Our crews drill and load road tunnels for the main contractors, and I want us to build our own drilling jumbo for them: a wheeled rig that drills the blast holes and carries a work basket for loading explosives and scaling. Plan on 30 a year. Our own fitters will repair them at the heading, in water, mud and grit.

It should cover an arched face 11 m wide and 8 m high from one set-up. A round is about 120 parallel holes in hard rock, 45 mm across and 4.5 m deep, and I want it drilled in 3.5 hours. We stock R32 bits. It must also drill for rock bolts, square to the walls and roof. The basket takes 500 kg and has to reach the whole face. If the supply fails it must stay level, and we must be able to get people down. The operators need cover from small falling rock.

The heading gives us 380 V at 400 A and flushing water, from points up to 60 m behind the rig. Between headings there is no cable and nowhere to recharge, so it has to drive itself, at 15 km/h on the level. It must pass gaps 4 m wide and ducts hung at 5.5 m, and park on a 25% ramp. Keep it under 50 t ready to work. We're a normal heavy-equipment shop: machining, plate and sheet work, welding, tube bending, painting and assembly, with outside foundries, forges, extruders, moulders, gear cutters and electronics houses.

The designer's answer:

## What the face and the round ask for

At 25 mm/s a 4.5 m hole takes 180 s. I add 11 s to draw back and assume 60 s to move on. 120 holes then take 8.4 drill-hours: 2.8 h with three drills, 4.2 h with two. So there are three booms.

The worst load cases are:
- 20 kN of feed with a boom run out and swung 45°
- a feed drawn back and tilted across for bolting
- all booms out to one side with 500 kg in the basket
- an emergency stop with the booms carried forward

## Layout against a 4 m gap

| Choice | Taken | Alternative, and why it loses |
|---|---|---|
| Basket boom | above the middle drill boom | a fourth root in the row adds 1 m to about 3.4 m of width |
| Front jacks | slide out 900 mm a side | fixed at full spread, they measure 4.36 m over the feet |
| Boom root | two cylinders in a tripod: together they lift, opposed they swing | a slewing gear with 0.5 mm of tooth play at 250 mm radius gives 12 mm at 6 m |
| Drill feed | 2.6 m cylinder, doubled by ropes | a direct 5.2 m cylinder is over 10.4 m long when extended; the beam is 6.73 m |
| Feed beam | aluminium, 154 kg | the same section in steel weighs 447 kg, at the end of the boom |
| Basket levelling | closed master-cylinder circuit | a sensor and powered valve stop with the supply |

The carrier is one rigid frame with a driven, steered rear axle that rocks ±5°. With no recharging on the way, a 173 kW diesel drives it. Three 55 kW electric pump sets do the drilling.

## Reaching the corners

From lift pin to wrist a boom is 4.20 m, or 5.80 m run out. The rod lies 1.03 m off the roll axis, so rolling the feed moves the hole outward, up or down.

- **Side:** 1.00 + (0.20 + 5.80 + 0.30) × sin 45° + 1.03 = 6.5 m from the centreline.
- **Crown:** 2.92 + 5.80 × sin 55° + 1.03 = 8.7 m.
- **Floor corner:** 45° out and about 22° down, with 5.5 m of boom.

The wrist mirrors the root's swing and lift, which keeps the holes parallel. The 1.8 m feed extension brings every nose pad to one face.

## Forces on each axis

Cylinders work at 210 bar. Weights of moving parts are estimates; each tonne counts as 9.81 kN.

| Axis | Needed | Available |
|---|---|---|
| Boom swing | 20 kN × 5.49 m = 110 kN·m | 110 kN·m |
| Boom lift, level | 3 t × 6 m = 177 kN·m | 2 × 422 kN × 0.64 m = 540 kN·m |
| Telescope | 20 kN feed + 29 kN weight | 134 kN pulling, 199 pushing |
| Wrist swing | 20 kN × 1.03 m = 21 kN·m | 30 kN·m |
| Wrist tilt | 21 kN·m, plus overhanging weight: to be tested | 42 kN·m |
| Feed roll | 0.75 t × 3.1 m = 23 kN·m | 24 kN·m |
| Bolting tilt | 23 kN·m | 30 kN·m |
| Feed extension | 20 kN feed + 7 kN weight when upright | 39 kN |
| Drill feed, level | 20 kN | 54 kN pulling at the cylinder, halved by the ropes: 27 kN, limited to 22 |
| Basket lift, level | 65 kN·m payload + about 170 own weight | 2 × 323 kN × 0.64 m = 414 kN·m |

In the worst outer hole one root cylinder must hold an estimated 520 kN. Its valve, set to 300 bar, holds 603 kN on the 160 mm bore.

The inner boom tube is 250 × 250 × 16 mm. At the mouth pads it carries about 70 kN·m from the feed and 98 from weight. Over a section modulus of 1.02 × 10⁶ mm³ that is 165 MPa in bending.

## Joints that fitters can renew

Each root has a cast cross with an upright and a level pin, both 80 mm. The swing bushes stand 318 mm apart, centre to centre. The root's web is heavier than the wrist's, because a swung-out boom twists it.

Acetal pads carry the telescopes. Shims cut to the measured tubes leave 0.3 mm of play and later take up wear. The feed slides have 15 mm holes for M12 bolts, so they can be set in as their liners wear.

## Materials and processes at 30 rigs a year

| Family | Material | Process, and what it asks of the shape |
|---|---|---|
| Frame, ears, saddles | S355 plate | flame- or plasma-cut and welded; ears bored in line afterwards |
| Boom tubes | S355 hollow section | sawn; inside weld bead removed where they slide |
| Crosses, 210 a year | cast steel | sand-cast with 2° draft and cored grease rooms, then bored |
| Cylinder swivels, 420 a year | ductile iron | the same |
| Pins | 42CrMo4 | turned, with a keeper slot or a circlip groove, induction-hardened, ground |
| Cross bushes | CuAl10 bronze | turned from cast tube |
| Wear pads | acetal | milled from sheet |
| Slide liners, 900 a year | acetal | injection-moulded, with a lip at each end to hold them |
| Feed beams, 90 a year | 6063-T6 | extruded with four prism guides |
| Rails | S235 tube | bent, coped, welded |
| Covers | mostly DC01 sheet | laser-cut, some folded |

Our saw takes 6 m, so each beam gets a 730 mm welded tail, clear of the sheave block's track.

Drills, cylinders, roll actuators, axles, gearbox, engine, pumps and valves are bought.

## Basket, roof and standing firm

The basket boom runs out 7.7 m in three stages. A battery pump and a hand valve bring it in and down without mains power. The operators' roof is 9.5 mm plate on two posts and gives 1.46 to 2.56 m of headroom.

Spread, the front jacks stand 4.06 m apart. I estimate the centre of mass 410 mm inside the tipping line in the worst case. On its wheels the rig would tip at full reach, so an interlock keeps the telescopes, feed extensions and drill feeds from running out until all four jacks are loaded and the front ones are spread.

The belly plate is 76 mm thick and weighs 1.6 t. It is a counterweight to the booms.

## Supply, hoses and cables

The electrical load is 3 × 103 + 30 + 22 + 6 = 367 A. Cable and water hose wind on separate powered reels. The hose has the tighter space: 5 turns × 5 layers × 3.88 m = 97 m, for 80 m of hose.

A hose loop beside each drill boom takes up its telescope; the basket boom has a spring reel. On the feed, a drum towed at half the sled's speed keeps the drill hoses at a 200 mm bend.

## Building and servicing

1. Weld and paint the frame, then fit jacks, pumps, tank and valves.
2. Fit the drive line, platform, cabinet, reel drives and covers, then hang the reels.
3. Hang the middle boom, then the left, the basket and the right.
4. Route the hoses and cables, bleed, and test the stops.

Pin keepers and pad keepers unbolt from outside, and the main joints have grease nipples.

## Check against the brief

| Target | Verdict |
|---|---|
| 30 a year | to be tested; special tooling is patterns, extrusion dies and one mould |
| Face 11 × 8 m | reach of the bit met at sides, crown and floor corners; strength, and room for the hose drum, at the corners to be tested |
| 45 mm holes, 4.5 m deep | met: 5.2 m of travel less 95 mm to the rock gives 5.1 m |
| R32 bits | met |
| 120 holes in 3.5 h | to be tested; 2.8 h worked out |
| Bolt holes | 90° tilt met; to be tested at reduced feed force, as the roll can't hold the full 20 kN in every position |
| Basket, 500 kg | length, angles and lift force met; the way past the side booms to the lower corners, levelling and emergency lowering to be tested |
| Cover from rock | platform roof to be tested; missed in the basket, which has a tube guard but no roof: one must be drawn, and its weight and height added to the sums |
| Water, mud and grit; repair at the heading | not shown: the main pin joints are greased but have no seals; their wear in grit, and changing a pressed-in bush on site, to be tested |
| 380 V, 400 A | met when running with the cable laid out: 367 A; missed with two layers left on the reel, which carry only about 240 A (cure below); the surge as the third pump motor starts to be tested |
| 60 m to the supply | met: 80 m of hose and 100 m of cable |
| 15 km/h | to be tested; the gearing gives it at 2,190 rpm |
| 4 m gap | met: about 3.4 m, booms straight ahead |
| 5.5 m duct | met as drawn: 4.71 m at the basket guard, boom level; a fixed basket roof 2 m above its floor would reach about 5.5 m, so the roof must fold down for travel |
| 25% ramp, parked | met on brake force: 146 kN against 119 at the full 50 t; the front tyres' grip in mud to be tested |
| 50 t | estimated 44 t before the extra ballast; to be weighed |

Limits and weak spots that stay open:
- **Emergency stop:** the spring brake can pull 146/432 = 0.34 g, which is also my estimate for tipping forward with the booms level. There is no proven margin. More ballast at the tail must lift the tipping limit clear of the spring brake, and the pedal's pressure must be capped so that both brakes together stay below that limit; the ballast's mass has to be worked out, and comes off the 6 t left below 50 t.
- **Saddle welds:** they may reach yield locally with a boom 45° out, 30° down and at full thrust. The saddles must be longer, with their welds worked out for fatigue at that load; this adds some weight to the booms.
- **Boom swing:** full feed force at 45° takes its whole rating. Larger root cylinders, or a lower feed force in the outermost holes, must be worked out before release.
- **Feed roll:** it has only 1 kN·m in hand with the feed drawn back and tilted across. Full feed force on a bolt hole can add 20 kN × 1.03 m = 21 kN·m, so bolt holes need a lower force. Drawn back, only 1 kN is left, so the controller must first run the extension 1.5 m out: 0.75 t × 1.6 m = 12 kN·m leaves 12. It must then hold both the feed and the extension's push on the rock to 8 kN, which takes 8 of that.
- **High, wide holes:** above about 55° of lift and far out, the nose pad must take some side load. How much it can hold without slipping on the rock has to be calculated, and the feed force there set to suit.
- **Middle boom:** swung out, it can dip only about 20° before its cylinders meet the frame. Its lift limit is still 30° down, so the controller must stop it short when it is swung out.
- **Much larger faces:** they need a second set-up.
- **Cable on the reel:** with 60 m out, two layers stay wound and carry only about 0.6 × 400 = 240 A. Even one layer would carry only about 0.8 × 400 = 320 A, so a switch on the reel must block the drill pumps until all but the last turn is off and lies open on the ground.

None of the cures for the emergency stop, saddle welds, boom swing, feed roll, high and wide holes, middle boom, cable on the reel and basket roof is drawn or programmed yet; release waits for all eight.

design.py (build123d, millimetres) builds the pieces and their assembly, and ends with product, the parts list, where each made piece names the folder of its shop programs. Part 1 of 7:

FILE: design.py
"""Three-boom tunnel drilling jumbo with a service basket.

x is the machine's right, y forward, z up; the origin lies on the ground under the rear axle.
"""
import functools
import math
from collections import namedtuple
from contextlib import contextmanager, nullcontext

from build123d import *


# ---------------------------------------------------------------- sizes
T2, T3, T5, T6, T8, T10, T13, T16, T19, T25, T32, T38, T51, T76 = 1.9, 3.04, 4.76, 6.35, 7.94, 9.53, 12.7, 15.88, 19.05, 25.4, 31.75, 38.1, 50.8, 76.2  # stock plate
CLEAR = {4: 4.5, 6: 6.6, 8: 9, 12: 13.5, 16: 17.5, 20: 22, 24: 25}  # ISO 273 clearance holes
PITCH = {4: 0.7, 6: 1, 8: 1.25, 12: 1.75, 16: 2, 20: 2.5, 24: 3}  # ISO 261 coarse threads
HEXAGON = {6: (10, 4), 8: (13, 5.3), 12: (18, 7.5), 16: (24, 10), 20: (30, 12.5), 24: (36, 15)}  # ISO 4017 heads
CIRCLIP = {30: (28.6, 1.6, 1.5), 50: (47, 2.15, 2), 70: (67, 2.65, 2.5)}  # DIN 471: groove diameter, groove width, ring thickness
PLAY, END_PLAY, PRESS, LEAD_IN = 0.08, 0.5, 0.08, 1

# Pin joints
MAIN_PIN, MAIN_PIN_L, MAIN_FORK, MAIN_REACH, MAIN_EAR_R = 80, 305, 200, 180, 90
CROSS_OFFSET, WRIST_OFFSET, CROSS_BOSS, ROOT_DROP = 200, 300, 170, 200  # at a root the swing boss reaches ROOT_DROP further down
CROSS_WEB, ROOT_WEB = (0.6, 0.8, 4), (0.85, 0.9, 12)  # between the bosses: width and height as shares of a boss, and the fillet
BUSH_OD, BUSH_L, CROSS_BUSH_L, BUSH_COLLAR, BUSH_COLLAR_T = 95, 38, 70, 130, 6
CROSS_L = MAIN_FORK - 2 * BUSH_COLLAR_T
KEEPER_EDGE, KEEPER_SLOT, KEEPER_HOLES = 30, 13, [(-35, -56), (35, -56)]
PIN, PIN_HEAD, PIN_TIP, LUG_R, LUG_REACH, EYE_W, BALL_R = 50, 8, 8, 55, 90, 50, 38
PIN_LAND, PIN_PRESS = 11, 0.05
EYE_SEAT, EYE_BUSH_L, BASE_EYE_R, ROD_EYE_R, KNUCKLE_BOSS = 55, 25, 48, 52, (127, 10)
SWIVEL_PIN, SWIVEL_BOSS, SWIVEL_W, SWIVEL_OFFSET = 70, 120, 160, 130
SWIVEL_SEAT, SWIVEL_LAND, SWIVEL_COLLAR, SWIVEL_COLLAR_T = 80, 56, 110, 4
SWIVEL_L = SWIVEL_W - 2 * SWIVEL_COLLAR_T
NIPPLE_ANGLE, SWING_WALL_X = 25, 72
MAIN_CHEEK = MAIN_FORK / 2 + END_PLAY + T38
SWIVEL_GRIP, EYE_GRIP = (width + 2 * (END_PLAY + t) for width, t in ((SWIVEL_W, T38), (EYE_W, T25)))

# Hydraulic cylinders at 210 bar
Jack = namedtuple("Jack", "bore od rod stroke closed clevis")  # pinned at both ends
Ram = namedtuple("Ram", "bore od rod stroke nose flange bolt end_bolt ports")  # head flange; a tapped rod or, without end_bolt, a ball end
PINNED = {"Lift": Jack(160, 185, 80, 1220, 1570, True), "Basket lift": Jack(140, 165, 80, 1220, 1570, True), "Wrist": Jack(100, 115, 56, 810, 1120, True),
          "Tilt": Jack(100, 120, 50, 760, 1130, False), "Level": Jack(80, 100, 45, 380, 715, False), "Master": Jack(63, 76, 36, 600, 1005, False)}
RAMS = {"Telescope": Ram(110, 127, 63, 1600, 80, 180, 16, 24, "rod end"), "Extension": Ram(63, 76, 40, 1800, 600, 120, 12, 20, "barrel"),
        "First stage": Ram(90, 102, 50, 2200, 80, 140, 12, 24, "rod end"), "Second stage": Ram(80, 92, 50, 2750, 80, 126, 12, 24, "rod end"),
        "Third stage": Ram(70, 82, 50, 2750, 80, 120, 12, 24, "rod end"), "Canopy": Ram(50, 62, 32, 1100, 70, 110, 12, 16, "rod end"),
        "Spread": Ram(63, 76, 40, 900, 70, 120, 12, 20, "rod end"), "Jack": Ram(140, 170, 90, 600, 80, 230, 20, 0, "barrel")}
PISTON, CAP_END, FLANGE_T, PRESSURE = 50, 115, 25, 21
ROD_PORTS, PORT_D, PORT_WAY, PORT_BLOCK, PORT_BLOCK_L, JACK_BALL_R = [(-22, -50), (22, -50)], 14, 30, 32, 30, 40
CARRY_OVER = {"First stage": Vector(1, 0), "Second stage": Vector(0, 1)}  # the side of a head flange whose two ports feed the next stage

# Booms; hollow sections are width, height, wall
OUTER, OUTER_L, INNER, INNER_L = (300, 300, 12.5), 2410, (250, 250, 16), 3670
TUBE_START = MAIN_REACH + T32
BOOM_L = 2 * TUBE_START + RAMS["Telescope"].nose + T25 + INNER_L
Tripod = namedtuple("Tripod", "kind spread drop along ear reach lug lug_reach")
ROOT_TRIPOD = Tripod("Lift", 320, 650, 2065, "Swivel ear", 240, "Lift lug", LUG_REACH)
WRIST_TRIPOD = Tripod("Wrist", 180, 360, 1430, "Wrist ear", 110, "Wrist lug", 140)
SADDLE_END, SADDLE_GUSSET_AT = 130, 95
PAD_T, PAD_L, PAD_CORNER, PAD_RIB, PAD_SPIGOT, SPIGOT_L, PLUG_AT = 10.3, 150, 4, 9, 40, 10, 80
PAD_SPIGOTS = [(x, y) for x in (-30, 30) for y in (-45, 15)]
PAD_SIZES = {200: ("Post", 100), 300: ("Small", 180), 350: ("Medium", 250), 400: ("Large", 300)}  # name and width by the outer tube
GUIDE_GAP, COLLAR_RIM = 12.5, 45
SWING, LIFT, BASKET_LIFT = (-45, 45), (-30, 70), (-30, 60)
WRIST_PLATE_T, WRIST_SADDLE_NOSE = T51, 240
ROLL_Y = MAIN_REACH + WRIST_PLATE_T
ROLL_D, ROLL_L, ROLL_FOOT_PCD, ROLL_SHAFT_PCD, ROLL_BOLTS, ROLL_ENCODER = 305, 910, 365, 255, 12, 790
TILT_Z, TILT_CRANK = 380, 370
HOLDER, HOLDER_Z, HOLDER_TAIL, HOLDER_NOSE = (250, 120, 10), 560, -1600, 550
TILT_CYLINDER_Z, HORN_X = HOLDER_Z + HOLDER[1] / 2, (140, 330)  # level with the holder's tube, the cylinder passes over the wrist at any roll and tilt
POST, HOLDER_POST_L = (200, 200, 12.5), 290
GUSSET_L, GUSSET_WAIST, TAIL_EDGE = 720, 295, TILT_CRANK + 78  # of the tilt cylinder's bracket
EXTENSION_AT = (-215, HOLDER_Z + 70)
BUNDLE_Z, ROOT_BRACKET, TIP_BRACKET, HOSE_ARMS, HOSE_ARM_L = 77, 700, BOOM_L - 450, (2100, 3100), 330

# Feed
BEAM_L, BEAM_SEAM, PRISM_X, PRISM_Z, BEAM_WALL_X, STRIP, STRIP_T = 6730, 730, 90, 78, 75, 25, 3
NOSE_T, TENSIONER_AT, TENSIONER_IN, TENSIONER_OUT = T32, (-46.5, 62), 110, 50
BEAM_BOLTS = [(x, z) for x in (-71, 71) for z in (-79, 79)]
SLIDE_L, SLIDE_LOW, SLIDE_TOP, SLIDE_OUT, SLIDE_BOLT_X, SLIDE_BOLTS, SLIDE_HOLE = 250, 44, 112, 135, 115, (-80, 80), 15
LINER_T, LINER_LEG, LINER_LIP, LINER_TIP = 3, 19, 7, PRISM_X + STRIP_T * math.sqrt(2) + 0.3
BEAM_Z = HOLDER_Z + HOLDER[1] + T13 + SLIDE_TOP
FEED_TRAVEL, ROD_Z, ROD_D, ROD_L, GUIDE_SEAT = 5200, 230, 39, 5525, 50
CARRIAGE_END = BEAM_L - 5
SLED_L = CARRIAGE_END - SLIDE_L - FEED_TRAVEL
SLED_SLIDES, DRILL_AT, DRILL_L = (SLIDE_L / 2 + 10, SLED_L - SLIDE_L / 2 - 10), 270, 1100
DRILL_FEET = [(x, y) for x in (-112, 112) for y in (140, 480)]
SHEAVE_PIN, SHEAVE_SEAT, SHEAVE_W, SHEAVE_R, END_SHEAVE_R, ROPE_Z, SHEAVE_REACH = 30, 34, 38, 73, 88, 104, 100
Rope = namedtuple("Rope", "d x sheave_w stud anchor")  # anchor: width, height and length of the bar that its studs screw into
FEED_ROPE, TOW_ROPE, ANCHOR_LOW, TOW_END_Z = Rope(10, -6.5, 25, 16, (25, 30, 120)), Rope(6, 13, 12, 8, (20, 20, 110)), 92, -68
SHEAVE_GRIP = SHEAVE_W + 2 * (END_PLAY + T13)
BLOCK_SHEAVES, NOSE_CHEEK_L, FEED_CLOSED = (95, 275), 200, 2820
HOSE, HOSE_PITCH, HOSE_BEND, HANGERS, HANGER_Z = 28, 31, 200, (650, 1200, 2000, 3400), (-30, 15)  # EN 857 2SC DN 19, 215 bar, and its least radius
RETURN_HOSES = (38, 50, 60)  # DN 25, 38 and 50, for the oil of one, two and three pumps
MIST_HOSE, MIST_LANE = 15, -79  # DN 8, for the shank's oil mist
HOSE_LANES = [10 + k * HOSE_PITCH for k in range(-2, 3)]
DRUM_X, DRUM_Y, DRUM_RIM_W, DRUM_SEAT, DRUM_COLLAR_T = -275, -40, 180, 40, 4
DRUM_AXLE_Z, DRUM_W = HANGER_Z[1] + HOSE_BEND, DRUM_RIM_W + 2 * (T6 + DRUM_COLLAR_T)
DRUM_GRIP = T38 + DRUM_W + 2 * END_PLAY

# Basket
BASKET_OUTER, BASKET_OUTER_L = (400, 400, 12.5), 3450
Stage = namedtuple("Stage", "kind section length spot")  # spot: where its cylinder lies in the section
STAGES = [Stage("First stage", (350, 350, 12.5), 3820, (-56, -55)), Stage("Second stage", OUTER, 3910, (62, -55)), Stage("Third stage", (250, 250, 10), 4005, (0, 60))]
BASKET_W, BASKET_L, BASKET_H, BASKET_FLOOR, KICK_H, RAIL = 1150, 900, 1100, -40, 180, 34
BASKET_BEARER, BASKET_POST_Z, LEVEL_X, LEVEL_CRANK = (140, 80, 6), (-130, 990), 205, (240, -65)
MASTER_CRANK, MASTER_ALONG = (100, -390), 1300  # from the lift pin; the master cylinder then keeps the floor level within 0.5 degrees
GATE_Y, GATE_SLEEVE_L, STANCHION, SWITCH_Z, BASKET_CONSOLE_Y = 275, 120, 26.9, BASKET_H - 240, 190
SPRING_REEL_X, SPRING_REEL_Y, SPRING_REEL_R, BASKET_LINE_Z = 320, 1500, 230, 100
BASKET_LINES = {22: SPRING_REEL_X - 18, 14: SPRING_REEL_X + 18}  # levelling hoses and control lead: size and lane

# Carrier
WHEELBASE, FRONT_TYRE, REAR_TYRE, RIM_D, WHEEL_PCD, WHEEL_STUDS = 3700, (1370, 375), (1250, 330), 610, 335, 10
WHEEL_STUD, WHEEL_PITCH, WHEEL_HOLE, WHEEL_BORE, HUB_PILOT, WHEEL_NUT_H = 22, 1.5, 26, 281, 280.8, 27  # ISO 4107
FRONT_HUB_X, TWIN_OFFSET, REAR_HUB_X, REAR_OFFSET, DISC_T = 1045, 220, 1160, 70, 15
FRONT_Z, REAR_Z = FRONT_TYRE[0] / 2, REAR_TYRE[0] / 2
OSCILLATION, KING_PIN_X, STEER_ARM, STEER_ROD, STEER_STROKE = 5, 850, (60, -280), (420, -230), 170  # the arms splay outward, so that the inner wheel turns further
STEER_LOCK = (-40, 33.5)  # of a wheel on the inside and on the outside of the turn
RAIL_X, RAIL_LOW, RAIL_TOP, HALF_WIDTH, SKIRT_X = 540, 420, 1425, 1250, 1230
RAIL_IN = RAIL_X - T51
TAIL, HOOD_REAR, HOOD_FRONT, POWER_FRONT, RAIL_JOINTS = -3150, -1090, 700, 950, (1400, 3300)
BUMPER_Y, BUMPER_LOW, TAIL_DECK_Y, BELLY_KNEE, LAMP_WAY = TAIL + T25, 905, -2720, (-1900, 560), (-2760, 950)
BELLY_T, BELLY_PROUD = T76, T19  # the belly plate is the booms' counterweight; the rest of its thickness lies between the skirts
BELLY_SLOPE = math.degrees(math.atan2(BUMPER_LOW - BELLY_KNEE[1], BELLY_KNEE[0] - BUMPER_Y))
DECK_Z, POWER_Z, SHELF_Z, SHELF_Y, SHELF_W = 1080, RAIL_TOP + T25, 500, (900, 2700), 560
FRONT_SEAT_Z, REAR_SEAT_Z = 830, 918
FRONT_AXLE_BOLTS = [(x, y) for x in (-430, -330, 330, 430) for y in (-175, 175)]
TOWER_Y, SUPPORT_Y, TOWER_TOP, SUPPORT_LOW, WING_BRACE_Z, WING_SHELF_Z = 2550, 3600, 3050, 1180, 2260, 2850
SWING_Y = SUPPORT_Y + T51 + MAIN_REACH
AXLE_SEAT_HALF, SUPPORT_RIB_L, NOSE_KNEE, NOSE_SLOPE = 240, 220, WHEELBASE + 250, 35
COLUMN_AT, COLUMN_D, COLUMN_Z, PEG_D, PEG_Z = (1240, 2870), 244, (580, 2400), 20, (1000, 1630)
JACK_Z, REAR_JACK, FRONT_JACK, FOOT_D, FOOT_H, SOCKET_D, SOCKET_LIP = 520, (680, -925), (1130, 4750), 300, 90, 110, 18
JACK_BEAM, JACK_BEAM_L, JACK_BEAM_Z, JACK_BAND, JACK_ARM, JACK_ARM_L = (250, 450, 16), 1870, 645, 50, (200, 400, 16), 1820
REEL_AT, REEL_D, REEL_TUBE, REEL_DRUM, REEL_DISC, SPOKES, SPOKE = (-1930, 1750), 1650, 40, 914, 950, 12, 34
REEL_WALL_X, REEL_WALL_Y, REEL_WALL_TOP, REEL_RIMS, REEL_HUB = 715, -3030, 2325, (90, 490), 280
REEL_FOOT_PCD, REEL_HUB_PCD, REEL_COVER_PCD, SLIP_RING_PCD = 320, 220, 640, 270
REEL_HOSE_WAY, HOSE_WAY_D, HOOD_WAY, HOOD_WAY_D = (788, 1330), 100, (580, 2120), 240
FAIRLEAD, FAIRLEAD_ARM, FAIRLEAD_L, FAIRLEAD_AT, ROLLER_D = (300, 450, 8), (120, 260, 10), 150, (1020, -2850, 1940), 60
CABINET_W, CABINET_H, CABINET_D, CABINET_R, DOOR_Z, DOOR_SPLIT, DOOR_EDGE = 1400, 1120, 300, 90, (166, 892), -180, 660
HOOP_D, HOOP_X, HOOP_Y, HOOP_H, HOOP_R = 76, 745, -3080, 1170, 150
HOOD_TOP, HOOD_LOW, ROOF_Z, ROOF_REAR, HOOD_POST = 2390, 1275, 2600, -650, 50
FLOOR_Z, CAB_TOP, CAB_REAR, CAB_FRONT, DOORWAY, CAB_CORNER = 2120, 3180, 250, 1900, (700, 1240), (570, 550)
CAB_X, FLOOR_SEAM = HALF_WIDTH - 10, 1075
SLEEVE_AT, SLEEVE_L, CANOPY_POST, CANOPY_POST_L = (790, 800), 1670, (150, 150, 10), 2040
CANOPY_X, CANOPY_L, CANOPY_CORNER, CANOPY_BEAM, FASCIA_H = 1100, 2250, (600, 700), (200, 100, 6), 130
LADDER_X, LADDER_Y, LADDER_Z, RUNG_PITCH, UPPER_LADDER_X, UPPER_LADDER_Y = -1460, (800, 1300), (640, 1565), 275, -1175, (800, 1200)
ENGINE_Y, CRANK_Z, GEARBOX_Y, GEARBOX_HALF, PINION_L = -1150, 1150, 1850, 380, 420
CARDAN_FLANGE, CARDAN_PCD, CARDAN_HOLES = 150, 130, 8  # ISO 7646 flange for M12, without its centring spigot
AXLE_CARDAN_D, ENGINE_CARDAN_D = 90, 120
INPUT_GEAR, IDLER_GEAR, OUTPUT_GEAR, AXLE_RATIO = 180, 265, 340, 20  # top gear, 15 km/h
IDLER_Z = REAR_Z + (OUTPUT_GEAR + IDLER_GEAR) / 2
ENGINE_PUMP = (40, 190)  # its ports, ahead of and below the output flange
TAILPIPE_D, TAILPIPE_X, TAILPIPE_Y, TAILPIPE_Z = 102, 340, -1700, (545, 1580)
TAILPIPE_BOLTS = [(TAILPIPE_Y + y, 760) for y in (-85, 85)]
TANK_W, TANK_H, TANK_Y = 900, 570, (1130, 2350)
BOARD_W, BOARD_H, BOARD_T, BOARD_HOLES = 160, 110, 1.6, [(x, y) for x in (-73, 0, 73) for y in (-48, 48)]
BOARD_PLUGS = {"supply": (-57, 48), "safety relay": (-30, 48), "bus": (19, 48), "sensors": (49, 48), "pumps": (-24, -48), "auxiliaries": (24, -48)}

Pose = namedtuple("Pose", "x z swing lift telescope wrist_tilt wrist_swing roll extension")
BOOMS = {"left": Pose(-1000, 2920, 2, 41, 130, -7, -2, 16, 310),
         "middle": Pose(0, 2000, 1, 26, 130, 9, -1.5, -22, 1420),
         "right": Pose(1000, 2920, 0, 43, 300, -6, -3, 5, 450)}
BASKET_ROOT_Z, BASKET_SWING, BASKET_ANGLE, CANOPY_RAISED, JACKS_SPREAD = 3500, -1.5, 47, 500, 200

# ---------------------------------------------------------------- parts list
S355, S235, DC01, ALLOY, ACETAL, BRONZE = "structural steel S355", "mild steel S235", "steel DC01", "alloy steel 42CrMo4", "acetal (POM)", "phosphor bronze"
STAINLESS, HARD_BRONZE = "stainless steel 304", "bronze CuAl10"
YELLOW, LIGHT, GREY, DARK, BLUE, WHITE, BLACK = "#e3a012 paint", "#85878a paint", "#4a4b4f paint", "#2b2c2e paint", "#35506e paint", "white plastic", "black plastic"
X, Y, Z = Vector(1, 0, 0), Vector(0, 1, 0), Vector(0, 0, 1)
CUT = Mode.SUBTRACT
PIECES = {}


def title(function):
    return function.__name__.removeprefix("make_").replace("_", " ").capitalize()


def made(material, finish):
    """Lists a piece that the shop makes."""
    def enter(function):
        PIECES[title(function)] = {"folder": function.__name__.removeprefix("make_"), "material": material, "finish": finish}
        return functools.cache(function)
    return enter


def buy(piece, name, kg, finish, material="steel", **more):
    PIECES[piece] = {"bought": name, "grams": round(kg * 1000), "finish": finish, "material": material, **more}


def bought(name, kg, finish, material="steel", **more):
    """Lists a piece that is bought."""
    def enter(function):
        buy(title(function), name, kg, finish, material, **more)
        return functools.cache(function)
    return enter


def thread(d, start, end, male=False, pitch=None):
    return {"male": male, "d": d, "pitch": pitch or PITCH[d], "from": list(start), "to": list(end)}


def tapped(d, spots, z0, z1):
    return [thread(d, (x, y, z0), (x, y, z1)) for x, y in spots]


# ---------------------------------------------------------------- patterns and features
def ring(pcd, count, start=0):
    turns = [math.radians(start + 360 * k / count) for k in range(count)]
    return [(pcd / 2 * math.cos(a), pcd / 2 * math.sin(a)) for a in turns]


def corners(x, y, r=0):
    """A rectangle of half sizes x and y about the origin."""
    return [(a, b, r) if r else (a, b) for a, b in ((-x, -y), (x, -y), (x, y), (-x, y))]


def span(x0, x1, y0, y1, r=0):
    return [(x0, y0, r), (x1, y0, r), (x1, y1, r), (x0, y1, r)]


def shifted(spots, x, y):
    return [(s[0] + x, s[1] + y, *s[2:]) for s in spots]


def both_sides(half):
    """An outline from its right half."""
    return [*half, *[(-s[0], *s[1:]) for s in reversed(half)]]


def outline(points, plane=Plane.XY):
    """A sketch through points (x, y) or (x, y, corner radius)."""
    area = sum(a[0] * b[1] - b[0] * a[1] for a, b in zip(points, [*points[1:], points[0]]))
    with BuildSketch(plane) as sketch:
        Polygon(*[p[:2] for p in (points if area > 0 else points[::-1])], align=None)
        for x, y, r in [p for p in points if len(p) == 3 and p[2]]:
            fillet(sketch.vertices().sort_by_distance((x, y, 0))[0], r)
    return sketch.sketch


def plate(t, points, plane=Plane.XY, mode=Mode.ADD):
    extrude(outline(points, plane), amount=t, dir=plane.z_dir, mode=mode)


def window(t, points):
    plate(t, points, mode=CUT)


def block(x0, x1, y0, y1, z0, z1, r=0, mode=Mode.ADD):
    plate(z1 - z0, span(x0, x1, y0, y1, r), Plane.XY.offset(z0), mode)


def round_bar(d, start, way, length, mode=Mode.ADD):
    with Locations(Plane(start, z_dir=way)):
        Cylinder(d / 2, length, align=(Align.CENTER, Align.CENTER, Align.MIN), mode=mode)


def disc(d, z0, z1, mode=Mode.ADD):
    round_bar(d, (0, 0, z0), Z, z1 - z0, mode)


def holes(d, spots, z1, z0=0):
    with Locations(*[(x, y, z0) for x, y in spots]):
        Cylinder(d / 2, z1 - z0, align=(Align.CENTER, Align.CENTER, Align.MIN), mode=CUT)


def turned(profile, mode=Mode.ADD):
    """Revolves points (radius, z) about z."""
    revolve(outline(profile, Plane.XZ), Axis.Z, mode=mode)


def box_tube(section, length):
    """EN 10219 hollow section along z."""
    w, h, wall = section
    plate(length, corners(w / 2, h / 2, 2 * wall))
    window(length, corners(w / 2 - wall, h / 2 - wall, wall))


def pipe(d, wall, length):
    disc(d, 0, length)
    disc(d - 2 * wall, 0, length, CUT)


def folded(t, path, width):
    """Sheet whose outer face follows the path, turning left, with inside radii of 1.5 t unless a corner gives its outside radius; the bends run along z."""
    points = [Vector(*p[:2]) for p in path]
    normals = [Z.cross(b - a).normalized() for a, b in zip(points, points[1:])]
    inner = [p + (m + n) * (t / (1 + m.dot(n))) for p, m, n in zip(points, [normals[0], *normals], [*normals, normals[-1]])]
    radii = [0, *[p[2] if len(p) == 3 else 2.5 * t for p in path[1:-1]], 0]
    plate(width, [(p.X, p.Y, r) for p, r in zip(points, radii)] + [(p.X, p.Y, max(r - t, 0)) for p, r in zip(inner, radii)][::-1])


def bent_tube(d, wall, path, radius):
    with BuildLine() as line:
        FilletPolyline(*path, radius=radius)
    with BuildSketch(Plane(Vector(*path[0]), x_dir=Z, z_dir=Vector(*path[1]) - Vector(*path[0]))) as section:
        Circle(d / 2)
        Circle(d / 2 - wall, mode=CUT)
    sweep(section.sketch, line.wire())


def seat(d, t, spots=((0, 0),)):
    """A bored hole through a plate, with its lead-in."""
    with Locations(*[(x, y, t) for x, y in spots]):
        CounterSinkHole(d / 2, d / 2 + LEAD_IN, t, 90)


def ear(t, radius, left, right, bore):
    """An eye round the origin, whose flanks run to two points of its foot."""
    def touch(point, side):
        angle = math.atan2(point[1], point[0]) + side * math.acos(radius / math.hypot(*point))
        return radius * math.cos(angle), radius * math.sin(angle)
    crown = -(Vector(*left).normalized() + Vector(*right).normalized()).normalized() * radius
    with BuildSketch() as sketch:
        with BuildLine():
            Polyline(touch(left, -1), left, right, touch(right, 1))
            ThreePointArc(touch(right, 1), crown, touch(left, -1))
        make_face()
    extrude(sketch.sketch, amount=t, dir=Z)
    seat(bore, t)


# ---------------------------------------------------------------- standard parts
@functools.cache
def make_bolt(d, length):
    flats, head = HEXAGON[d]
    with BuildPart() as p:
        with BuildSketch():
            RegularPolygon(flats / 2, 6, major_radius=False)
        extrude(amount=head)
        disc(d, -length, 0)
    return p.part


def circlip(d):
    groove, _, t = CIRCLIP[d]
    with BuildPart() as p:
        pipe(groove + 0.24 * d, 0.12 * d, t)
        block(0, d, -2, 2, 0, t, mode=CUT)
    return p.part


@bought("circlip DIN 471 50 x 2", 0.01, "blackened steel", "spring steel", flexible=True)
def make_large_circlip():
    return circlip(PIN)


@bought("circlip DIN 471 70 x 2.5", 0.022, "blackened steel", "spring steel", flexible=True)
def make_swivel_circlip():
    return circlip(SWIVEL_PIN)


@bought("grease nipple DIN 71412 A M8", 0.005, "zinc steel", threads=[thread(8, (0, 0, 0), (0, 0, -5.5), True)])
def make_grease_nipple():
    with BuildPart() as p:
        turned([(0, -5.5), (4, -5.5), (4, 0), (3, 0), (3, 9.5), (0, 9.5)])
        plate(3, ring(10.4, 6))
    return p.part


@bought("circlip DIN 471 30 x 1.5", 0.004, "blackened steel", "spring steel", flexible=True)
def make_small_circlip():
    return circlip(SHEAVE_PIN)


def grease_hole(spot, out, depth):
    round_bar(8, spot, -out, 10, CUT)
    round_bar(6.8, spot, -out, depth, CUT)


@functools.cache
def make_pinned_barrel(kind):
    """Along z from the base pin, which lies along x. Its base is a clevis for a swivel, a fork for the master lever, or a bushed eye."""
    c, forked = PINNED[kind], kind == "Master"
    end, half = c.closed - 90, (SWIVEL_GRIP if c.clevis else EYE_GRIP if forked else EYE_W) / 2
    pin, r = (SWIVEL_PIN, 62) if c.clevis else (PIN if forked else EYE_SEAT, BASE_EYE_R)
    with BuildPart() as p:
        turned([(0, 85), (0.4 * c.od, 85), (c.od / 2, CAP_END + 15), (c.od / 2, end - 60), (c.od / 2 + 5, end - 60), (c.od / 2 + 5, end), (0, end)])
        block(-half, half, -r, r, 0, CAP_END - 5)
        round_bar(2 * r, (-half, 0, 0), X, 2 * half)
        if c.clevis or forked:
            gap = half - T38 if c.clevis else T25 / 2 + END_PLAY
            block(-gap, gap, -r - 2, r + 2, -r - 2, 85, mode=CUT)
        else:
            grease_hole(Y * r, Y, r)
        round_bar(pin, (-half, 0, 0), X, 2 * half, CUT)
        block(-30, 30, c.od / 2 - 8, c.od / 2 + 35, 200, 300)  # valve block
        disc(c.bore, CAP_END, CAP_END + PISTON + c.stroke, CUT)
        disc(c.rod + 0.2, CAP_END, end, CUT)
    return p.part


@functools.cache
def make_pinned_rod(kind):
    """The eye is the origin; the piston lies toward -z."""
    c = PINNED[kind]
    half = 16 if c.clevis else EYE_W / 2
    with BuildPart() as p:
        disc(c.bore - 0.2, CAP_END - c.closed, CAP_END + PISTON - c.closed)
        disc(c.rod, CAP_END - c.closed, -80)
        block(-half, half, -20, 20, -80, -30)
        round_bar(2 * max(ROD_EYE_R, 0.4 * c.bore), (-half, 0, 0), X, 2 * half)
        if c.clevis:
            Sphere(BALL_R + 0.1, rotation=(0, 90, 0), mode=CUT)
        else:
            round_bar(EYE_SEAT, (-half, 0, 0), X, 2 * half, CUT)
            grease_hole(Z * ROD_EYE_R, Z, ROD_EYE_R)
    return p.part


@functools.cache
def make_eye_ball():
    """Inner ring of the rod eye's spherical plain bearing."""
    with BuildPart() as p:
        Sphere(BALL_R)
        Box(100, 100, EYE_W, mode=Mode.INTERSECT)
        disc(PIN, -EYE_W, EYE_W, CUT)
    return p.part


@bought("wrapped bronze bush ISO 3547 50 x 55 x 25, perforated for grease", 0.07, "bronze", "bronze")
def make_eye_bush():
    with BuildPart() as p:
        turned(span(PIN / 2, EYE_SEAT / 2, -EYE_BUSH_L / 2, EYE_BUSH_L / 2))
    return p.part


def ram_bolts(kind, x=0, y=0):
    half = RAMS[kind].flange / 2 - 1.25 * RAMS[kind].bolt
    return shifted(corners(half, half), x, y)


def ram_seat(kind, t, x=0, y=0):
    """The opening and the tapped holes that take a cylinder's head flange."""
    holes(RAMS[kind].od + 4, [(x, y)], t)
    holes(RAMS[kind].bolt, ram_bolts(kind, x, y), t)


def rod_seat(kind, t, x=0, y=0, turned_over=False):
    """The hole for a rod's end bolt, and those through which the hoses reach its ports."""
    holes(CLEAR[RAMS[kind].end_bolt], [(x, y)], t)
    if RAMS[kind].ports == "rod end":
        holes(PORT_WAY, shifted([(a, -b if turned_over else b) for a, b in ROD_PORTS], x, y), t)


@functools.cache
def make_ram_barrel(kind):
    """The flange bears on z = 0; the rod leaves toward +z."""
    c = RAMS[kind]
    with BuildPart() as p:
        disc(c.od, -c.stroke - PISTON - 70, 0)
        chamfer(p.edges().sort_by(Axis.Z)[0], 10)
        plate(FLANGE_T, corners(c.flange / 2, c.flange / 2, 10))
        holes(CLEAR[c.bolt], ram_bolts(kind), FLANGE_T)
        disc(c.bore, -c.stroke - PISTON - 40, -40, CUT)
        disc(c.rod + 0.2, -40, FLANGE_T, CUT)
        if kind in CARRY_OVER:
            out = CARRY_OVER[kind]
            for side in (1, -1):
                round_bar(PORT_D, out * (c.flange / 2) + Z.cross(out) * side * ROD_PORTS[1][0] + Z * (FLANGE_T / 2), -out, 16, CUT)
    return p.part


@functools.cache
def make_ram_rod(kind):
    """The tapped end, or the ball's centre, is the origin. A hollow rod leads the oil from its port block to both sides of the piston."""
    c = RAMS[kind]
    foot = -c.nose - c.stroke - PISTON - 40
    with BuildPart() as p:
        disc(c.bore - 0.2, foot, foot + PISTON)
        disc(c.rod, foot, 0 if c.end_bolt else -JACK_BALL_R - 5)
        if c.ports == "rod end":
            block(-PORT_BLOCK, PORT_BLOCK, ROD_PORTS[0][1] - 18, PORT_BLOCK, -PORT_BLOCK_L, 0, 6)
            holes(PORT_D, ROD_PORTS, 0, -16)
        if c.end_bolt:
            disc(c.end_bolt, -55, 0, CUT)
        else:
            disc(56, -JACK_BALL_R - 5, 0)
            Sphere(JACK_BALL_R)
    return p.part


def steel_kg(od, bore, length):
    return math.pi / 4 * (od ** 2 - bore ** 2) * length * 7.85e-6


for kind, c in PINNED.items():
    label = f"hydraulic cylinder {c.bore}/{c.rod} x {c.stroke}, 210 bar, with "
    label += "cross-line relief valves" if kind == "Master" else "position transducer and counterbalance valve set to 300 bar"
    base_port = [] if c.clevis or kind == "Master" else [thread(8, Y * BASE_EYE_R, Y * (BASE_EYE_R - 10))]
    rod_port = [] if c.clevis else [thread(8, Z * ROD_EYE_R, Z * (ROD_EYE_R - 10))]
    buy(f"{kind} barrel", label, round(steel_kg(c.od, c.bore, c.closed) + steel_kg(c.od, 0, 200)), YELLOW, threads=base_port)
    buy(f"{kind} rod", label, round(steel_kg(c.rod, 0, c.closed + 150)), "chrome", threads=rod_port)
    if c.clevis:
        buy(f"{kind} eye ball", label, 0.8, "steel")
for kind, c in RAMS.items():
    label = f"hydraulic cylinder {c.bore}/{c.rod} x {c.stroke}, 210 bar, head flange{' with carry-over ports' * (kind in CARRY_OVER)}, with load-holding valve and " + ("position transducer" + " and end switch" * (kind == "Spread") if c.end_bolt else "pressure switch, ball end and socket")
    buy(f"{kind} barrel", label, round(steel_kg(c.od, c.bore, c.stroke) + steel_kg(c.od, 0, 200)), YELLOW if kind == "Extension" else GREY)
    buy(f"{kind} rod", label, round(steel_kg(c.rod, 0, c.stroke + c.nose + 150)), "chrome", threads=tapped(c.end_bolt, [(0, 0)] if c.end_bolt else [], 0, -55))


# ---------------------------------------------------------------- pin joints
@made(S355, YELLOW)
def make_main_ear():
    with BuildPart() as p:
        ear(T38, MAIN_EAR_R, (-125, -MAIN_REACH), (125, -MAIN_REACH), MAIN_PIN)
        holes(12, KEEPER_HOLES, T38)
    return p.part


@made(S355, YELLOW)
def make_knuckle_ear():
    with BuildPart() as p:
        ear(T38, MAIN_EAR_R - 5, (-72, -MAIN_REACH), (72, -MAIN_REACH), BUSH_OD)
    return p.part


@made(S355, YELLOW)
def make_knuckle_boss():
    """Between two knuckle ears: it shuts the pin in, and is the grease room of both bushes."""
    (d, wall), half = KNUCKLE_BOSS, CROSS_L / 2 - T38
    with BuildPart() as p:
        turned(span(d / 2 - wall, d / 2, -half, half))
        round_bar(8, Y * (d / 2), -Y, wall + 1, CUT)
    return p.part


def foot_ear(tripod):
    with BuildPart() as p:
        ear(T38, SWIVEL_PIN, (-80, -tripod.reach), (80, -tripod.reach), SWIVEL_PIN)
    return p.part


@made(S355, YELLOW)
def make_swivel_ear():
    return foot_ear(ROOT_TRIPOD)


@made(S355, YELLOW)
def make_wrist_ear():
    return foot_ear(WRIST_TRIPOD)


def foot_web(tripod):
    """Makes one beam of two swivel ears, which take up to 230 kN across their thickness when the boom is up."""
    with BuildPart() as p:
        plate(T76, span(-tripod.reach, -SWIVEL_BOSS / 2 - 5, -SWIVEL_W / 2 - END_PLAY, SWIVEL_W / 2 + END_PLAY))
    return p.part


@made(S355, YELLOW)
def make_swivel_web():
    return foot_web(ROOT_TRIPOD)


@made(S355, YELLOW)
def make_wrist_web():
    return foot_web(WRIST_TRIPOD)


def swing_wall(drop):
    """Boxes in the ears of a swing pin, which take up to 300 kN along the pin."""
    with BuildPart() as p:
        plate(T25, span(-MAIN_REACH, -52, -MAIN_FORK / 2 - END_PLAY - drop, MAIN_FORK / 2 + END_PLAY))
    return p.part


@made(S355, YELLOW)
def make_swing_wall():
    return swing_wall(0)


@made(S355, YELLOW)
def make_root_wall():
    return swing_wall(ROOT_DROP)


def rod_lug(reach, foot=70):
    with BuildPart() as p:
        ear(T25, LUG_R, (-foot, -reach), (foot, -reach), PIN)
    return p.part


@made(S355, YELLOW)
def make_cylinder_lug():
    return rod_lug(LUG_REACH)


@made(S355, YELLOW)
def make_lift_lug():
    """A pair takes a lift cylinder's 520 kN with 170 MPa at its foot."""
    return rod_lug(LUG_REACH, 90)


@made(S355, YELLOW)
def make_wrist_lug():
    return rod_lug(WRIST_TRIPOD.lug_reach)


def cross_body(boss, length, offset, drop=0, web=CROSS_WEB):
    """An upright and a level boss joined by a web, with draft from the parting at z = 0."""
    r, half, draft = boss / 2, length / 2, math.tan(math.radians(2))
    wide, high, blend = web[0] * r, web[1] * r, web[2]
    with BuildPart() as body:
        turned([(0, -half - drop), (r - (half + drop) * draft, -half - drop), (r, 0), (r - half * draft, half), (0, half)])
        round_bar(boss, (-half, offset, 0), X, length)
        plate(-offset, both_sides([(wide - high * draft, -high, 2 * blend), (wide, 0), (wide - high * draft, high, 2 * blend)]), Plane.XZ)
        bosses = [f for f in body.faces() if f.geom_type != GeomType.PLANE and f.area > boss * boss]
        fillet([e for f in bosses for e in f.edges() if all(abs(v.X) < wide + 1 and abs(v.Z) < high + 1 for v in (e @ 0, e @ 0.5, e @ 1))], blend)
    add(body.part)


def grease_points(boss, offset):
    """Place and outward direction of each boss's nipple."""
    out = X.rotate(Axis.Z, NIPPLE_ANGLE)
    return [(out * (boss / 2), out), (Vector(0, offset, boss / 2), Z)]


def bored_cross(boss, length, offset, bore, land, drop=0, web=CROSS_WEB):
    """Each boss has a seat for a bush at either end, a cored grease room between the seats, and a grease hole."""
    half, r = length / 2, bore / 2
    end = [(0, half), (r + LEAD_IN, half), (r, half - LEAD_IN), (r, half - land), (r + 3, half - land - 3)]
    with BuildPart() as p:
        cross_body(boss, length, offset, drop, web)
        for spot, out in grease_points(boss, offset):
            grease_hole(spot, out, boss / 2)
        turned(end + [(a, -b - drop) for a, b in reversed(end)], CUT)
        revolve(outline(both_sides([(along, offset + a) for a, along in end])), Axis((0, offset, 0), X), mode=CUT)
    return p.part


@made("cast steel", YELLOW)
def make_root_cross():
    """Its swing bushes stand 320 apart; its web is the heavier one, as a boom that is swung out twists it."""
    return bored_cross(CROSS_BOSS, CROSS_L, CROSS_OFFSET, BUSH_OD, CROSS_BUSH_L + 2, ROOT_DROP, ROOT_WEB)


@made("cast steel", YELLOW)
def make_cross_joint():
    """At the wrist; its pins lie far enough apart for the cylinders to clear the boom at full tilt and swing."""
    return bored_cross(CROSS_BOSS, CROSS_L, WRIST_OFFSET, BUSH_OD, CROSS_BUSH_L + 2)


@made("ductile iron", YELLOW)
def make_swivel():
    return bored_cross(SWIVEL_BOSS, SWIVEL_L, SWIVEL_OFFSET, SWIVEL_SEAT, SWIVEL_LAND + 2)


def collar_bush(bore, od, length, collar, collar_t):
    """The collar bears on z = 0."""
    a, b, c = bore / 2, od / 2, LEAD_IN
    with BuildPart() as p:
        turned([(a, -length), (b - c, -length), (b, c - length), (b, 0), (collar / 2, 0), (collar / 2, collar_t), (a + c, collar_t), (a, collar_t - c)])
    return p.part


@made(BRONZE, "bronze")
def make_main_bush():
    """Bored oversize by as much as the press closes it, which leaves 0.08 of play."""
    return collar_bush(MAIN_PIN + PRESS, BUSH_OD + PRESS, BUSH_L, BUSH_COLLAR, BUSH_COLLAR_T)


@made(HARD_BRONZE, "bronze")
def make_cross_bush():
    return collar_bush(MAIN_PIN + PRESS, BUSH_OD + PRESS, CROSS_BUSH_L, BUSH_COLLAR, BUSH_COLLAR_T)


@bought("flanged plain bush 70 x 80 x 60, high-tensile brass CuZn25Al5, 100 MPa", 0.75, "brass", "brass")
def make_swivel_bush():
    return collar_bush(SWIVEL_PIN, SWIVEL_SEAT, SWIVEL_LAND, SWIVEL_COLLAR, SWIVEL_COLLAR_T)


def keeper_pin(extra, taper, taper_l):
    """The keeper's slot begins at z = 0."""
    r, low, top = (MAIN_PIN - PLAY) / 2, -2 * MAIN_CHEEK - extra, MAIN_PIN_L - 2 * MAIN_CHEEK
    with BuildPart() as p:
        turned([(0, low), (r - taper, low), (r, low + taper_l), (r, top - taper_l), (r - taper, top), (0, top)])
        block(-r, r, -r - 1, -KEEPER_EDGE, 0, KEEPER_SLOT, mode=CUT)
    return p.part


@made(ALLOY, "steel")
def make_main_pin():
    return keeper_pin(0, 2, 2)


@made(ALLOY, "steel")
def make_root_pin():
    return keeper_pin(ROOT_DROP, 0.4, 4)


@made(S355, "zinc steel")
def make_pin_keeper():
    """Axle holder after DIN 15058."""
    with BuildPart() as p:
        plate(T13, span(-58, 58, -80, -KEEPER_EDGE - 0.2, 6))
        holes(CLEAR[12], KEEPER_HOLES, T13)
    return p.part


def headed_pin(d, grip):
    """The head bears on z = 0. The land under it is pressed into its ear, so that the pin can't turn there; the DIN 471 groove lies just past the grip."""
    r, land, (groove, width, _) = (d - PLAY) / 2, (d + PIN_PRESS) / 2, CIRCLIP[d]
    start, end = grip + 0.2, math.ceil(grip) + PIN_TIP
    with BuildPart() as p:
        turned([(0, -PIN_HEAD), (d / 2 + 4, -PIN_HEAD), (d / 2 + 5, LEAD_IN - PIN_HEAD), (d / 2 + 5, 0), (land, 0), (land, PIN_LAND), (r, PIN_LAND), (r, start),
                (groove / 2, start), (groove / 2, start + width), (r, start + width), (r, end - LEAD_IN), (r - LEAD_IN, end), (0, end)])
    return p.part


@made(ALLOY, "steel")
def make_swivel_pin():
    return headed_pin(SWIVEL_PIN, SWIVEL_GRIP)


@made(ALLOY, "steel")
def make_drum_pin():
    return headed_pin(SHEAVE_PIN, DRUM_GRIP)


@made(ALLOY, "steel")
def make_eye_pin():
    return headed_pin(PIN, EYE_GRIP)


@made(ALLOY, "steel")
def make_sheave_pin():
    return headed_pin(SHEAVE_PIN, SHEAVE_GRIP)


# ---------------------------------------------------------------- telescopes
def hollow_section(section, length):
    with BuildPart() as p:
        box_tube(section, length)
    return p.part


def tube_face(half, along, way):
    """A plane on one of a tube's four faces, with y toward the mouth."""
    return Plane(way * half + Z * along, x_dir=Z.cross(way), z_dir=way)


def sliding_tube(section, length):
    """With seats for four wear plugs at its tail. Telescope tubes are bought with the inside weld bead removed."""
    w, _, wall = section
    with BuildPart() as p:
        box_tube(section, length)
        for way in (X, Y, -X, -Y):
            for spot in PAD_SPIGOTS:
                round_bar(PAD_SPIGOT, tube_face(w / 2, PLUG_AT, way).from_local_coords(spot), -way, wall, CUT)
    return p.part


@made(S355, YELLOW)
def make_boom_tube():
    return hollow_section(OUTER, OUTER_L)


@made(S355, "#6f6a62 paint")
def make_inner_tube():
    return sliding_tube(INNER, INNER_L)


def doubler(section, length):
    """Backs the top wall where the tail plug presses when the boom is run out."""
    half, start = section[0] / 2 - 2 * section[2], max(600, length - 2450)
    with BuildPart() as p:
        plate(T19, both_sides([(40, start, 20), (half, start + 200), (half, length)]))
    return p.part


@made(S355, YELLOW)
def make_boom_doubler():
    return doubler(OUTER, OUTER_L)


def keeper_bolts(section):
    """Those of the right half."""
    out, along = (section[0] + COLLAR_RIM) / 2, section[0] / 2 - 40
    return [(x, side * y) for x, y in ((out, along), (along, out)) for side in (1, -1)]


def collar(section):
    """Keeps a tube's mouth square, and has a notch for the rib of each pad."""
    w, _, wall = section
    pad, deep = PAD_SIZES[w][1] / 2 + 0.5, w / 2 - wall + PAD_RIB + 0.5
    with BuildPart() as p:
        plate(T32, corners(w / 2 + COLLAR_RIM, w / 2 + COLLAR_RIM, 60))
        for opening in (corners(w / 2 - wall, w / 2 - wall, 10), corners(pad, deep, 1.5), corners(deep, pad, 1.5)):
            window(T32, opening)
        holes(12, both_sides(keeper_bolts(section)), T32)
    return p.part


@made(S355, YELLOW)
def make_mouth_collar():
    return collar(OUTER)


def pad_outline(section):
    """As wide as the sliding tube's flat, so that the load passes beside its corners."""
    return corners(PAD_SIZES[section[0]][1] / 2, PAD_L / 2, PAD_CORNER)


def mouth_pad(section):
    """Slides on z = 0. Its rib is shut in between the tube's end and the keeper; two low studs hold the shim."""
    half, rib = PAD_SIZES[section[0]][1] / 2, PAD_L / 2 - math.floor(T32) - 0.5
    with BuildPart() as p:
        plate(PAD_T + T2 + PAD_RIB - 1, pad_outline(section))
        block(-half, half, -PAD_L / 2, rib, PAD_T, 2 * PAD_T, mode=CUT)
        for x, y in PAD_SPIGOTS[::2]:
            round_bar(PAD_SPIGOT, (x, y, PAD_T), Z, 1.5)
    return p.part


def tail_plug(section):
    """Slides on z = 0. Its spigots pass the shim and stand in the tube's wall; the outer tube shuts it in."""
    with BuildPart() as p:
        plate(PAD_T, pad_outline(section))
        for x, y in PAD_SPIGOTS:
            round_bar(PAD_SPIGOT - 0.2, (x, y, PAD_T), Z, T2 + SPIGOT_L)
        chamfer(p.edges().group_by(Axis.Z)[-1], LEAD_IN)
    return p.part


def pad_shim(section):
    """The nominal one: each is cut from the sheet that leaves 0.3 of play between the two tubes as measured, and a thicker one takes up wear."""
    half = PAD_SIZES[section[0]][1] / 2
    with BuildPart() as p:
        plate(T2, span(-half, half, -PAD_L / 2, PAD_L / 2 - T32 - 1, 4))
        holes(PAD_SPIGOT + 0.4, PAD_SPIGOTS, T2)
    return p.part


def pad_keeper(section):
    """Half a frame that shuts the pads in and scrapes the sliding tube."""
    out, inside = section[0] / 2 + COLLAR_RIM, section[0] / 2 - section[2] - GUIDE_GAP + 2
    with BuildPart() as p:
        plate(T10, [(1, -out), (out, -out, 60), (out, out, 60), (1, out), (1, inside), (inside, inside, 20), (inside, -inside, 20), (1, -inside)])
        holes(CLEAR[12], keeper_bolts(section), T10)
    return p.part


@made(ACETAL, WHITE)
def make_post_pad():
    return mouth_pad(POST)


@made(ACETAL, WHITE)
def make_post_plug():
    return tail_plug(POST)


@made(DC01, "zinc steel")
def make_post_shim():
    return pad_shim(POST)


@made(S355, DARK)
def make_post_keeper():
    return pad_keeper(POST)


@made(ACETAL, WHITE)
def make_small_pad():
    return mouth_pad(OUTER)


@made(ACETAL, WHITE)
def make_small_plug():
    return tail_plug(OUTER)


@made(DC01, "zinc steel")
def make_small_shim():
    return pad_shim(OUTER)


@made(S355, DARK)
def make_small_keeper():
    return pad_keeper(OUTER)


@made(ACETAL, WHITE)
def make_medium_pad():
    return mouth_pad(STAGES[0].section)


@made(ACETAL, WHITE)
def make_medium_plug():
    return tail_plug(STAGES[0].section)


@made(DC01, "zinc steel")
def make_medium_shim():
    return pad_shim(STAGES[0].section)


@made(S355, DARK)
def make_medium_keeper():
    return pad_keeper(STAGES[0].section)


@made(ACETAL, WHITE)
def make_large_pad():
    return mouth_pad(BASKET_OUTER)


@made(ACETAL, WHITE)
def make_large_plug():
    return tail_plug(BASKET_OUTER)


@made(DC01, "zinc steel")
def make_large_shim():
    return pad_shim(BASKET_OUTER)


@made(S355, DARK)
def make_large_keeper():
    return pad_keeper(BASKET_OUTER)


@made(S355, YELLOW)
def make_root_plate():
    with BuildPart() as p:
        plate(T32, corners(OUTER[0] / 2 + 15, OUTER[0] / 2 + 15, 25))
        rod_seat("Telescope", T32)
    return p.part


@made(S355, YELLOW)
def make_tip_plate():
    with BuildPart() as p:
        plate(T32, corners(MAIN_CHEEK + 16, INNER[0] / 2 + 12, 25))
    return p.part


def bulkhead(section, kind, spot=(0, 0)):
    plate(T25, corners(section[0] / 2, section[1] / 2, 2 * section[2]))
    ram_seat(kind, T25, *spot)


@made(S355, YELLOW)
def make_inner_bulkhead():
    with BuildPart() as p:
        bulkhead(INNER, "Telescope")
    return p.part


@made(S355, YELLOW)
def make_lift_saddle():
    with BuildPart() as p:
        plate(T51, both_sides([(125, -170), (ROOT_TRIPOD.spread + 75, -SADDLE_END, 20), (ROOT_TRIPOD.spread + 75, SADDLE_END, 20), (125, 170)]))
    return p.part


@made(S355, YELLOW)
def make_saddle_gusset():
    """Two on each side keep a drill boom's saddle from twisting under a cylinder's 520 kN."""
    side, corner, out = OUTER[0] / 2, 2 * OUTER[2], ROOT_TRIPOD.spread + 55
    with BuildPart() as p:
        plate(T19, [(side, -side), (out, -side), (out, 30 - side), (side + 25, side - corner), (side, side - corner)])
    return p.part


@made(S355, YELLOW)
def make_wrist_saddle():
    """Its nose, toward the wrist, lengthens the welds along the tube's corners."""
    out = WRIST_TRIPOD.spread + 62
    with BuildPart() as p:
        plate(T51, both_sides([(INNER[0] / 2, -WRIST_SADDLE_NOSE, 10), (out, -80, 10), (out, 80, 10)]))
    return p.part


# ---------------------------------------------------------------- wrist and feed holder
@made(S355, YELLOW)
def make_wrist_plate():
    with BuildPart() as p:
        plate(WRIST_PLATE_T, both_sides([(WRIST_TRIPOD.spread + 86, -WRIST_TRIPOD.drop - 125, 15), (WRIST_TRIPOD.spread + 86, -200, 40), (WRIST_TRIPOD.spread + 20, 215, 90)]))
        holes(20, ring(ROLL_FOOT_PCD, ROLL_BOLTS, 15), WRIST_PLATE_T)
    return p.part


ROLL_ACTUATOR = "helical hydraulic rotary actuator 360 degrees, 24000 N m at 210 bar, with counterbalance valve and absolute angle encoder 24 V"

@bought(ROLL_ACTUATOR, 290, GREY)
def make_roll_housing():
    r = ROLL_D / 2
    with BuildPart() as p:
        turned([(0, 0), (205, 0), (205, FLANGE_T), (r, FLANGE_T), (r, ROLL_L - 51), (70.1, ROLL_L - 51), (70.1, 120), (90.1, 120), (90.1, 40), (0, 40)])
        block(-45, 45, r - 12, r + 40, 330, 470)  # counterbalance valve
        round_bar(58, (0, r - 12, ROLL_ENCODER), Y, 52)  # encoder, geared to the shaft
        holes(CLEAR[20], ring(ROLL_FOOT_PCD, ROLL_BOLTS, 15), FLANGE_T)
    return p.part


@bought(ROLL_ACTUATOR, 160, "steel", threads=tapped(24, ring(ROLL_SHAFT_PCD, ROLL_BOLTS, 15), ROLL_L, ROLL_L - 40))
def make_roll_shaft():
    with BuildPart() as p:
        turned([(0, 40.1), (90, 40.1), (90, 119.9), (70, 119.9), (70, ROLL_L - 50), (ROLL_D / 2, ROLL_L - 50), (ROLL_D / 2, ROLL_L), (0, ROLL_L)])
        holes(24, ring(ROLL_SHAFT_PCD, ROLL_BOLTS, 15), ROLL_L, ROLL_L - 40)
    return p.part


@made(S355, YELLOW)
def make_roll_plate():
    """A horn beside the holder's tube carries the tilt levers."""
    (near, far), shoulder, top = HORN_X, HOLDER_Z - 8, HOLDER_Z + HOLDER[1] + 8
    with BuildPart() as p:
        plate(T76, [*both_sides([(170, -170, 140)]), (-170, shoulder, 8), (near, shoulder, 8), (near, top, 8), (far, top, 8), (far, shoulder, 100), (170, 300, 200)])
        holes(CLEAR[24], ring(ROLL_SHAFT_PCD, ROLL_BOLTS, 15), T76)
    return p.part


@made(S355, YELLOW)
def make_tilt_lever():
    (near, far), foot = HORN_X, TILT_CRANK - MAIN_REACH - T76
    with BuildPart() as p:
        ear(T25, LUG_R, (far - 10 - TILT_CRANK, foot), (near + 10 - TILT_CRANK, foot), PIN)
    return p.part


@made(S355, YELLOW)
def make_holder_tube():
    return hollow_section(HOLDER, HOLDER_NOSE - HOLDER_TAIL)


@made(S355, YELLOW)
def make_holder_post():
    return hollow_section(POST, HOLDER_POST_L)


@made(S355, YELLOW)
def make_holder_tail():
    low, top = HOLDER_Z - 10, HOLDER_Z + HOLDER[1] + 8
    with BuildPart() as p:
        plate(T51, [(-135, low), (TAIL_EDGE, low, 15), (TAIL_EDGE, top, 15), (-135, top)])
    return p.part


@made(S355, YELLOW)
def make_holder_gusset():
    """Drawn about its pin. A pair is the fork of the tilt cylinder, and leads its 165 kN into the tail plate and the tube's side."""
    side, edge, eye = HOLDER[0] / 2, TILT_CRANK + PIN, LUG_REACH + LUG_R
    points = [(side, 0), (edge, 0), (edge, eye, 40), (GUSSET_WAIST, eye, 30), (side + 50, GUSSET_L - 220, 400), (side + 8, GUSSET_L), (side, GUSSET_L)]
    with BuildPart() as p:
        plate(T25, shifted(points, -TILT_CRANK, -LUG_REACH))
        seat(PIN, T25)
    return p.part


@made(S355, YELLOW)
def make_holder_nose():
    (x, z), top = EXTENSION_AT, HOLDER_Z + HOLDER[1] + 8
    with BuildPart() as p:
        plate(T38, [(x - 72, HOLDER_Z - 10, 15), (135, HOLDER_Z - 10), (135, top), (-130, top), (x + 70, z + 72), (x - 72, z + 72, 15)])
        ram_seat("Extension", T38, x, z)
    return p.part


def slide_holes(y):
    return [(x, y + along) for x in (-SLIDE_BOLT_X, SLIDE_BOLT_X) for along in SLIDE_BOLTS]


@made(S355, YELLOW)
def make_holder_seat():
    with BuildPart() as p:
        plate(T13, corners(SLIDE_OUT, SLIDE_L / 2, 8))
        holes(12, slide_holes(0), T13)
    return p.part


# ---------------------------------------------------------------- feed
def beam_section():
    """Outside and inside of the extrusion: four prism guides, and a track in each side wall"""
    def whole(quarter):
        return both_sides([(x, -z) for x, z in reversed(quarter)] + quarter)
    outside = [(BEAM_WALL_X, 48), (PRISM_X - 20, PRISM_Z - 20), (PRISM_X, PRISM_Z), (PRISM_X - 24, PRISM_Z + 24), (60, PRISM_Z + 24), (55, 97), (55, 90)]
    return whole(outside), whole([(67, 28), (59, 33), (59, 76), (54, 81)])


def beam_length(length):
    outside, inside = beam_section()
    with BuildPart() as p:
        plate(length, outside)
        window(length, inside)
        holes(12, BEAM_BOLTS, 30)
        holes(10.2, BEAM_BOLTS, 38)
    return p.part


@made("aluminium 6063-T6", "aluminium")
def make_feed_beam():
    """One length over the holder's slides and along all of the sheave block's track."""
    return beam_length(BEAM_L - BEAM_SEAM)


@made("aluminium 6063-T6", "aluminium")
def make_beam_tail():  # the saw takes 6 m, so the rest is welded on
    """The seam lies 2300 behind the shoes' travel and bears under 1 kN m of weight. It is veed out, and dressed flush outside and, from the open end, inside."""
    return beam_length(BEAM_SEAM)


@made(STAINLESS, "stainless steel")
def make_wear_strip():
    with BuildPart() as p:
        plate(BEAM_L / 2, [(0, 0), (STRIP, 0), (STRIP, STRIP_T), (STRIP_T, STRIP_T), (STRIP_T, STRIP), (0, STRIP)])
    return p.part


def slide_section():
    tip, lip = round(LINER_TIP + LINER_T * math.sqrt(2), 2), 18
    return [(tip - lip, SLIDE_LOW), (SLIDE_OUT, SLIDE_LOW), (SLIDE_OUT, SLIDE_TOP), (tip - lip, SLIDE_TOP), (tip - lip, PRISM_Z + lip), (tip, PRISM_Z), (tip - lip, PRISM_Z - lip)]


def liner_section(t):
    """A right angle t thick, with its inner corner at the origin and its legs pointing down."""
    leg = [(t, -LINER_LEG), (1.8, -LINER_LEG), (0, 1.8 - LINER_LEG)]
    return [((a - b) / math.sqrt(2), (a + b) / math.sqrt(2)) for a, b in (*leg, (0, 0), *[spot[::-1] for spot in reversed(leg)], (t, t))]


@made(ACETAL, BLACK)
def make_slide_liner():
    """A lip at each end holds it in its slide."""
    end, top, draft = SLIDE_L / 2, 10, 0.5
    with BuildPart() as p:
        for side in (1, -1):
            plate(60, [(side * y, z) for y, z in ((end, -15), (end + 3.5, -15), (end + 3.5 - draft, top), (end + draft, top))], Plane.YZ.offset(-30))
        plate(2 * SLIDE_L, liner_section(LINER_T + LINER_LIP), Plane.XZ.offset(-SLIDE_L), Mode.INTERSECT)
        plate(SLIDE_L + 2, liner_section(LINER_T), Plane.XZ.offset(-end - 1))
    return p.part


@made("aluminium 6061-T6", DARK)
def make_vee_slide():
    """Its holes are wide, so that it can be set in as the liner wears."""
    with BuildPart() as p:
        plate(SLIDE_L, slide_section(), Plane.XY.offset(-SLIDE_L / 2))
        for along in SLIDE_BOLTS:
            round_bar(SLIDE_HOLE, (SLIDE_BOLT_X, SLIDE_LOW, along), Y, SLIDE_TOP - SLIDE_LOW, CUT)
    return p.part


@bought("flange bolt DIN 6921 M12 x 80", 0.09, "zinc steel", threads=[thread(12, (0, 0, -50), (0, 0, -80), True)])
def make_slide_bolt():
    with BuildPart() as p:
        turned([(0, -80), (6, -80), (6, 0), (13, 0), (13, 2), (0, 2)])
        plate(11, ring(18.5, 6))
    return p.part


@made("aluminium 5052-H32", "aluminium")
def make_hose_hanger():
    near, far, low, high, neck = DRUM_X + DRUM_RIM_W / 2 + 15, DRUM_X - DRUM_RIM_W / 2 - 15, HANGER_Z[0] - 30, HANGER_Z[1] + 27, 28
    with BuildPart() as p:
        plate(T10, [(-BEAM_WALL_X, -neck), (-BEAM_WALL_X, neck), (-SLIDE_OUT, neck), (near, high, 15), (far, high, 15), (far, low, 15), (near, low, 15), (-SLIDE_OUT, -neck)])
        for z in HANGER_Z:
            window(T10, shifted(corners(DRUM_RIM_W / 2, 16, 12), DRUM_X, z))
    return p.part


def beam_end_holes(t):
    holes(CLEAR[12], BEAM_BOLTS, t)
    holes(36, [(0, ROPE_Z), (0, ROPE_Z - 2 * END_SHEAVE_R)], t)
    holes(24, [TENSIONER_AT], t)


@bought("rope tensioner: hollow pin-hole screw M24 x 120 with locking patch, and the swaged button of its 10 mm rope", 0.3, "zinc steel",
        threads=[thread(24, (0, 0, 10), (0, 0, -TENSIONER_IN), True)])
def make_rope_tensioner():
    """The rope's stud passes its bore. It backs out 80."""
    with BuildPart() as p:
        turned([(8.5, -TENSIONER_IN), (12, -TENSIONER_IN), (12, 10), (13.5, 10), (13.5, 26), (11, 26), (11, TENSIONER_OUT), (5.1, TENSIONER_OUT), (5.1, 26), (8.5, 26)])
        for way in (X, Y):
            round_bar(6, Z * 18 - way * 14, way, 28, CUT)
    return p.part


STUD_THREAD = 70


def rope_stud(rope):
    """Its tip is the origin."""
    with BuildPart() as p:
        disc(rope.stud, 0, STUD_THREAD)
        plate(5 * rope.d, ring(1.6 * rope.d, 6), Plane.XY.offset(STUD_THREAD))
    return p.part
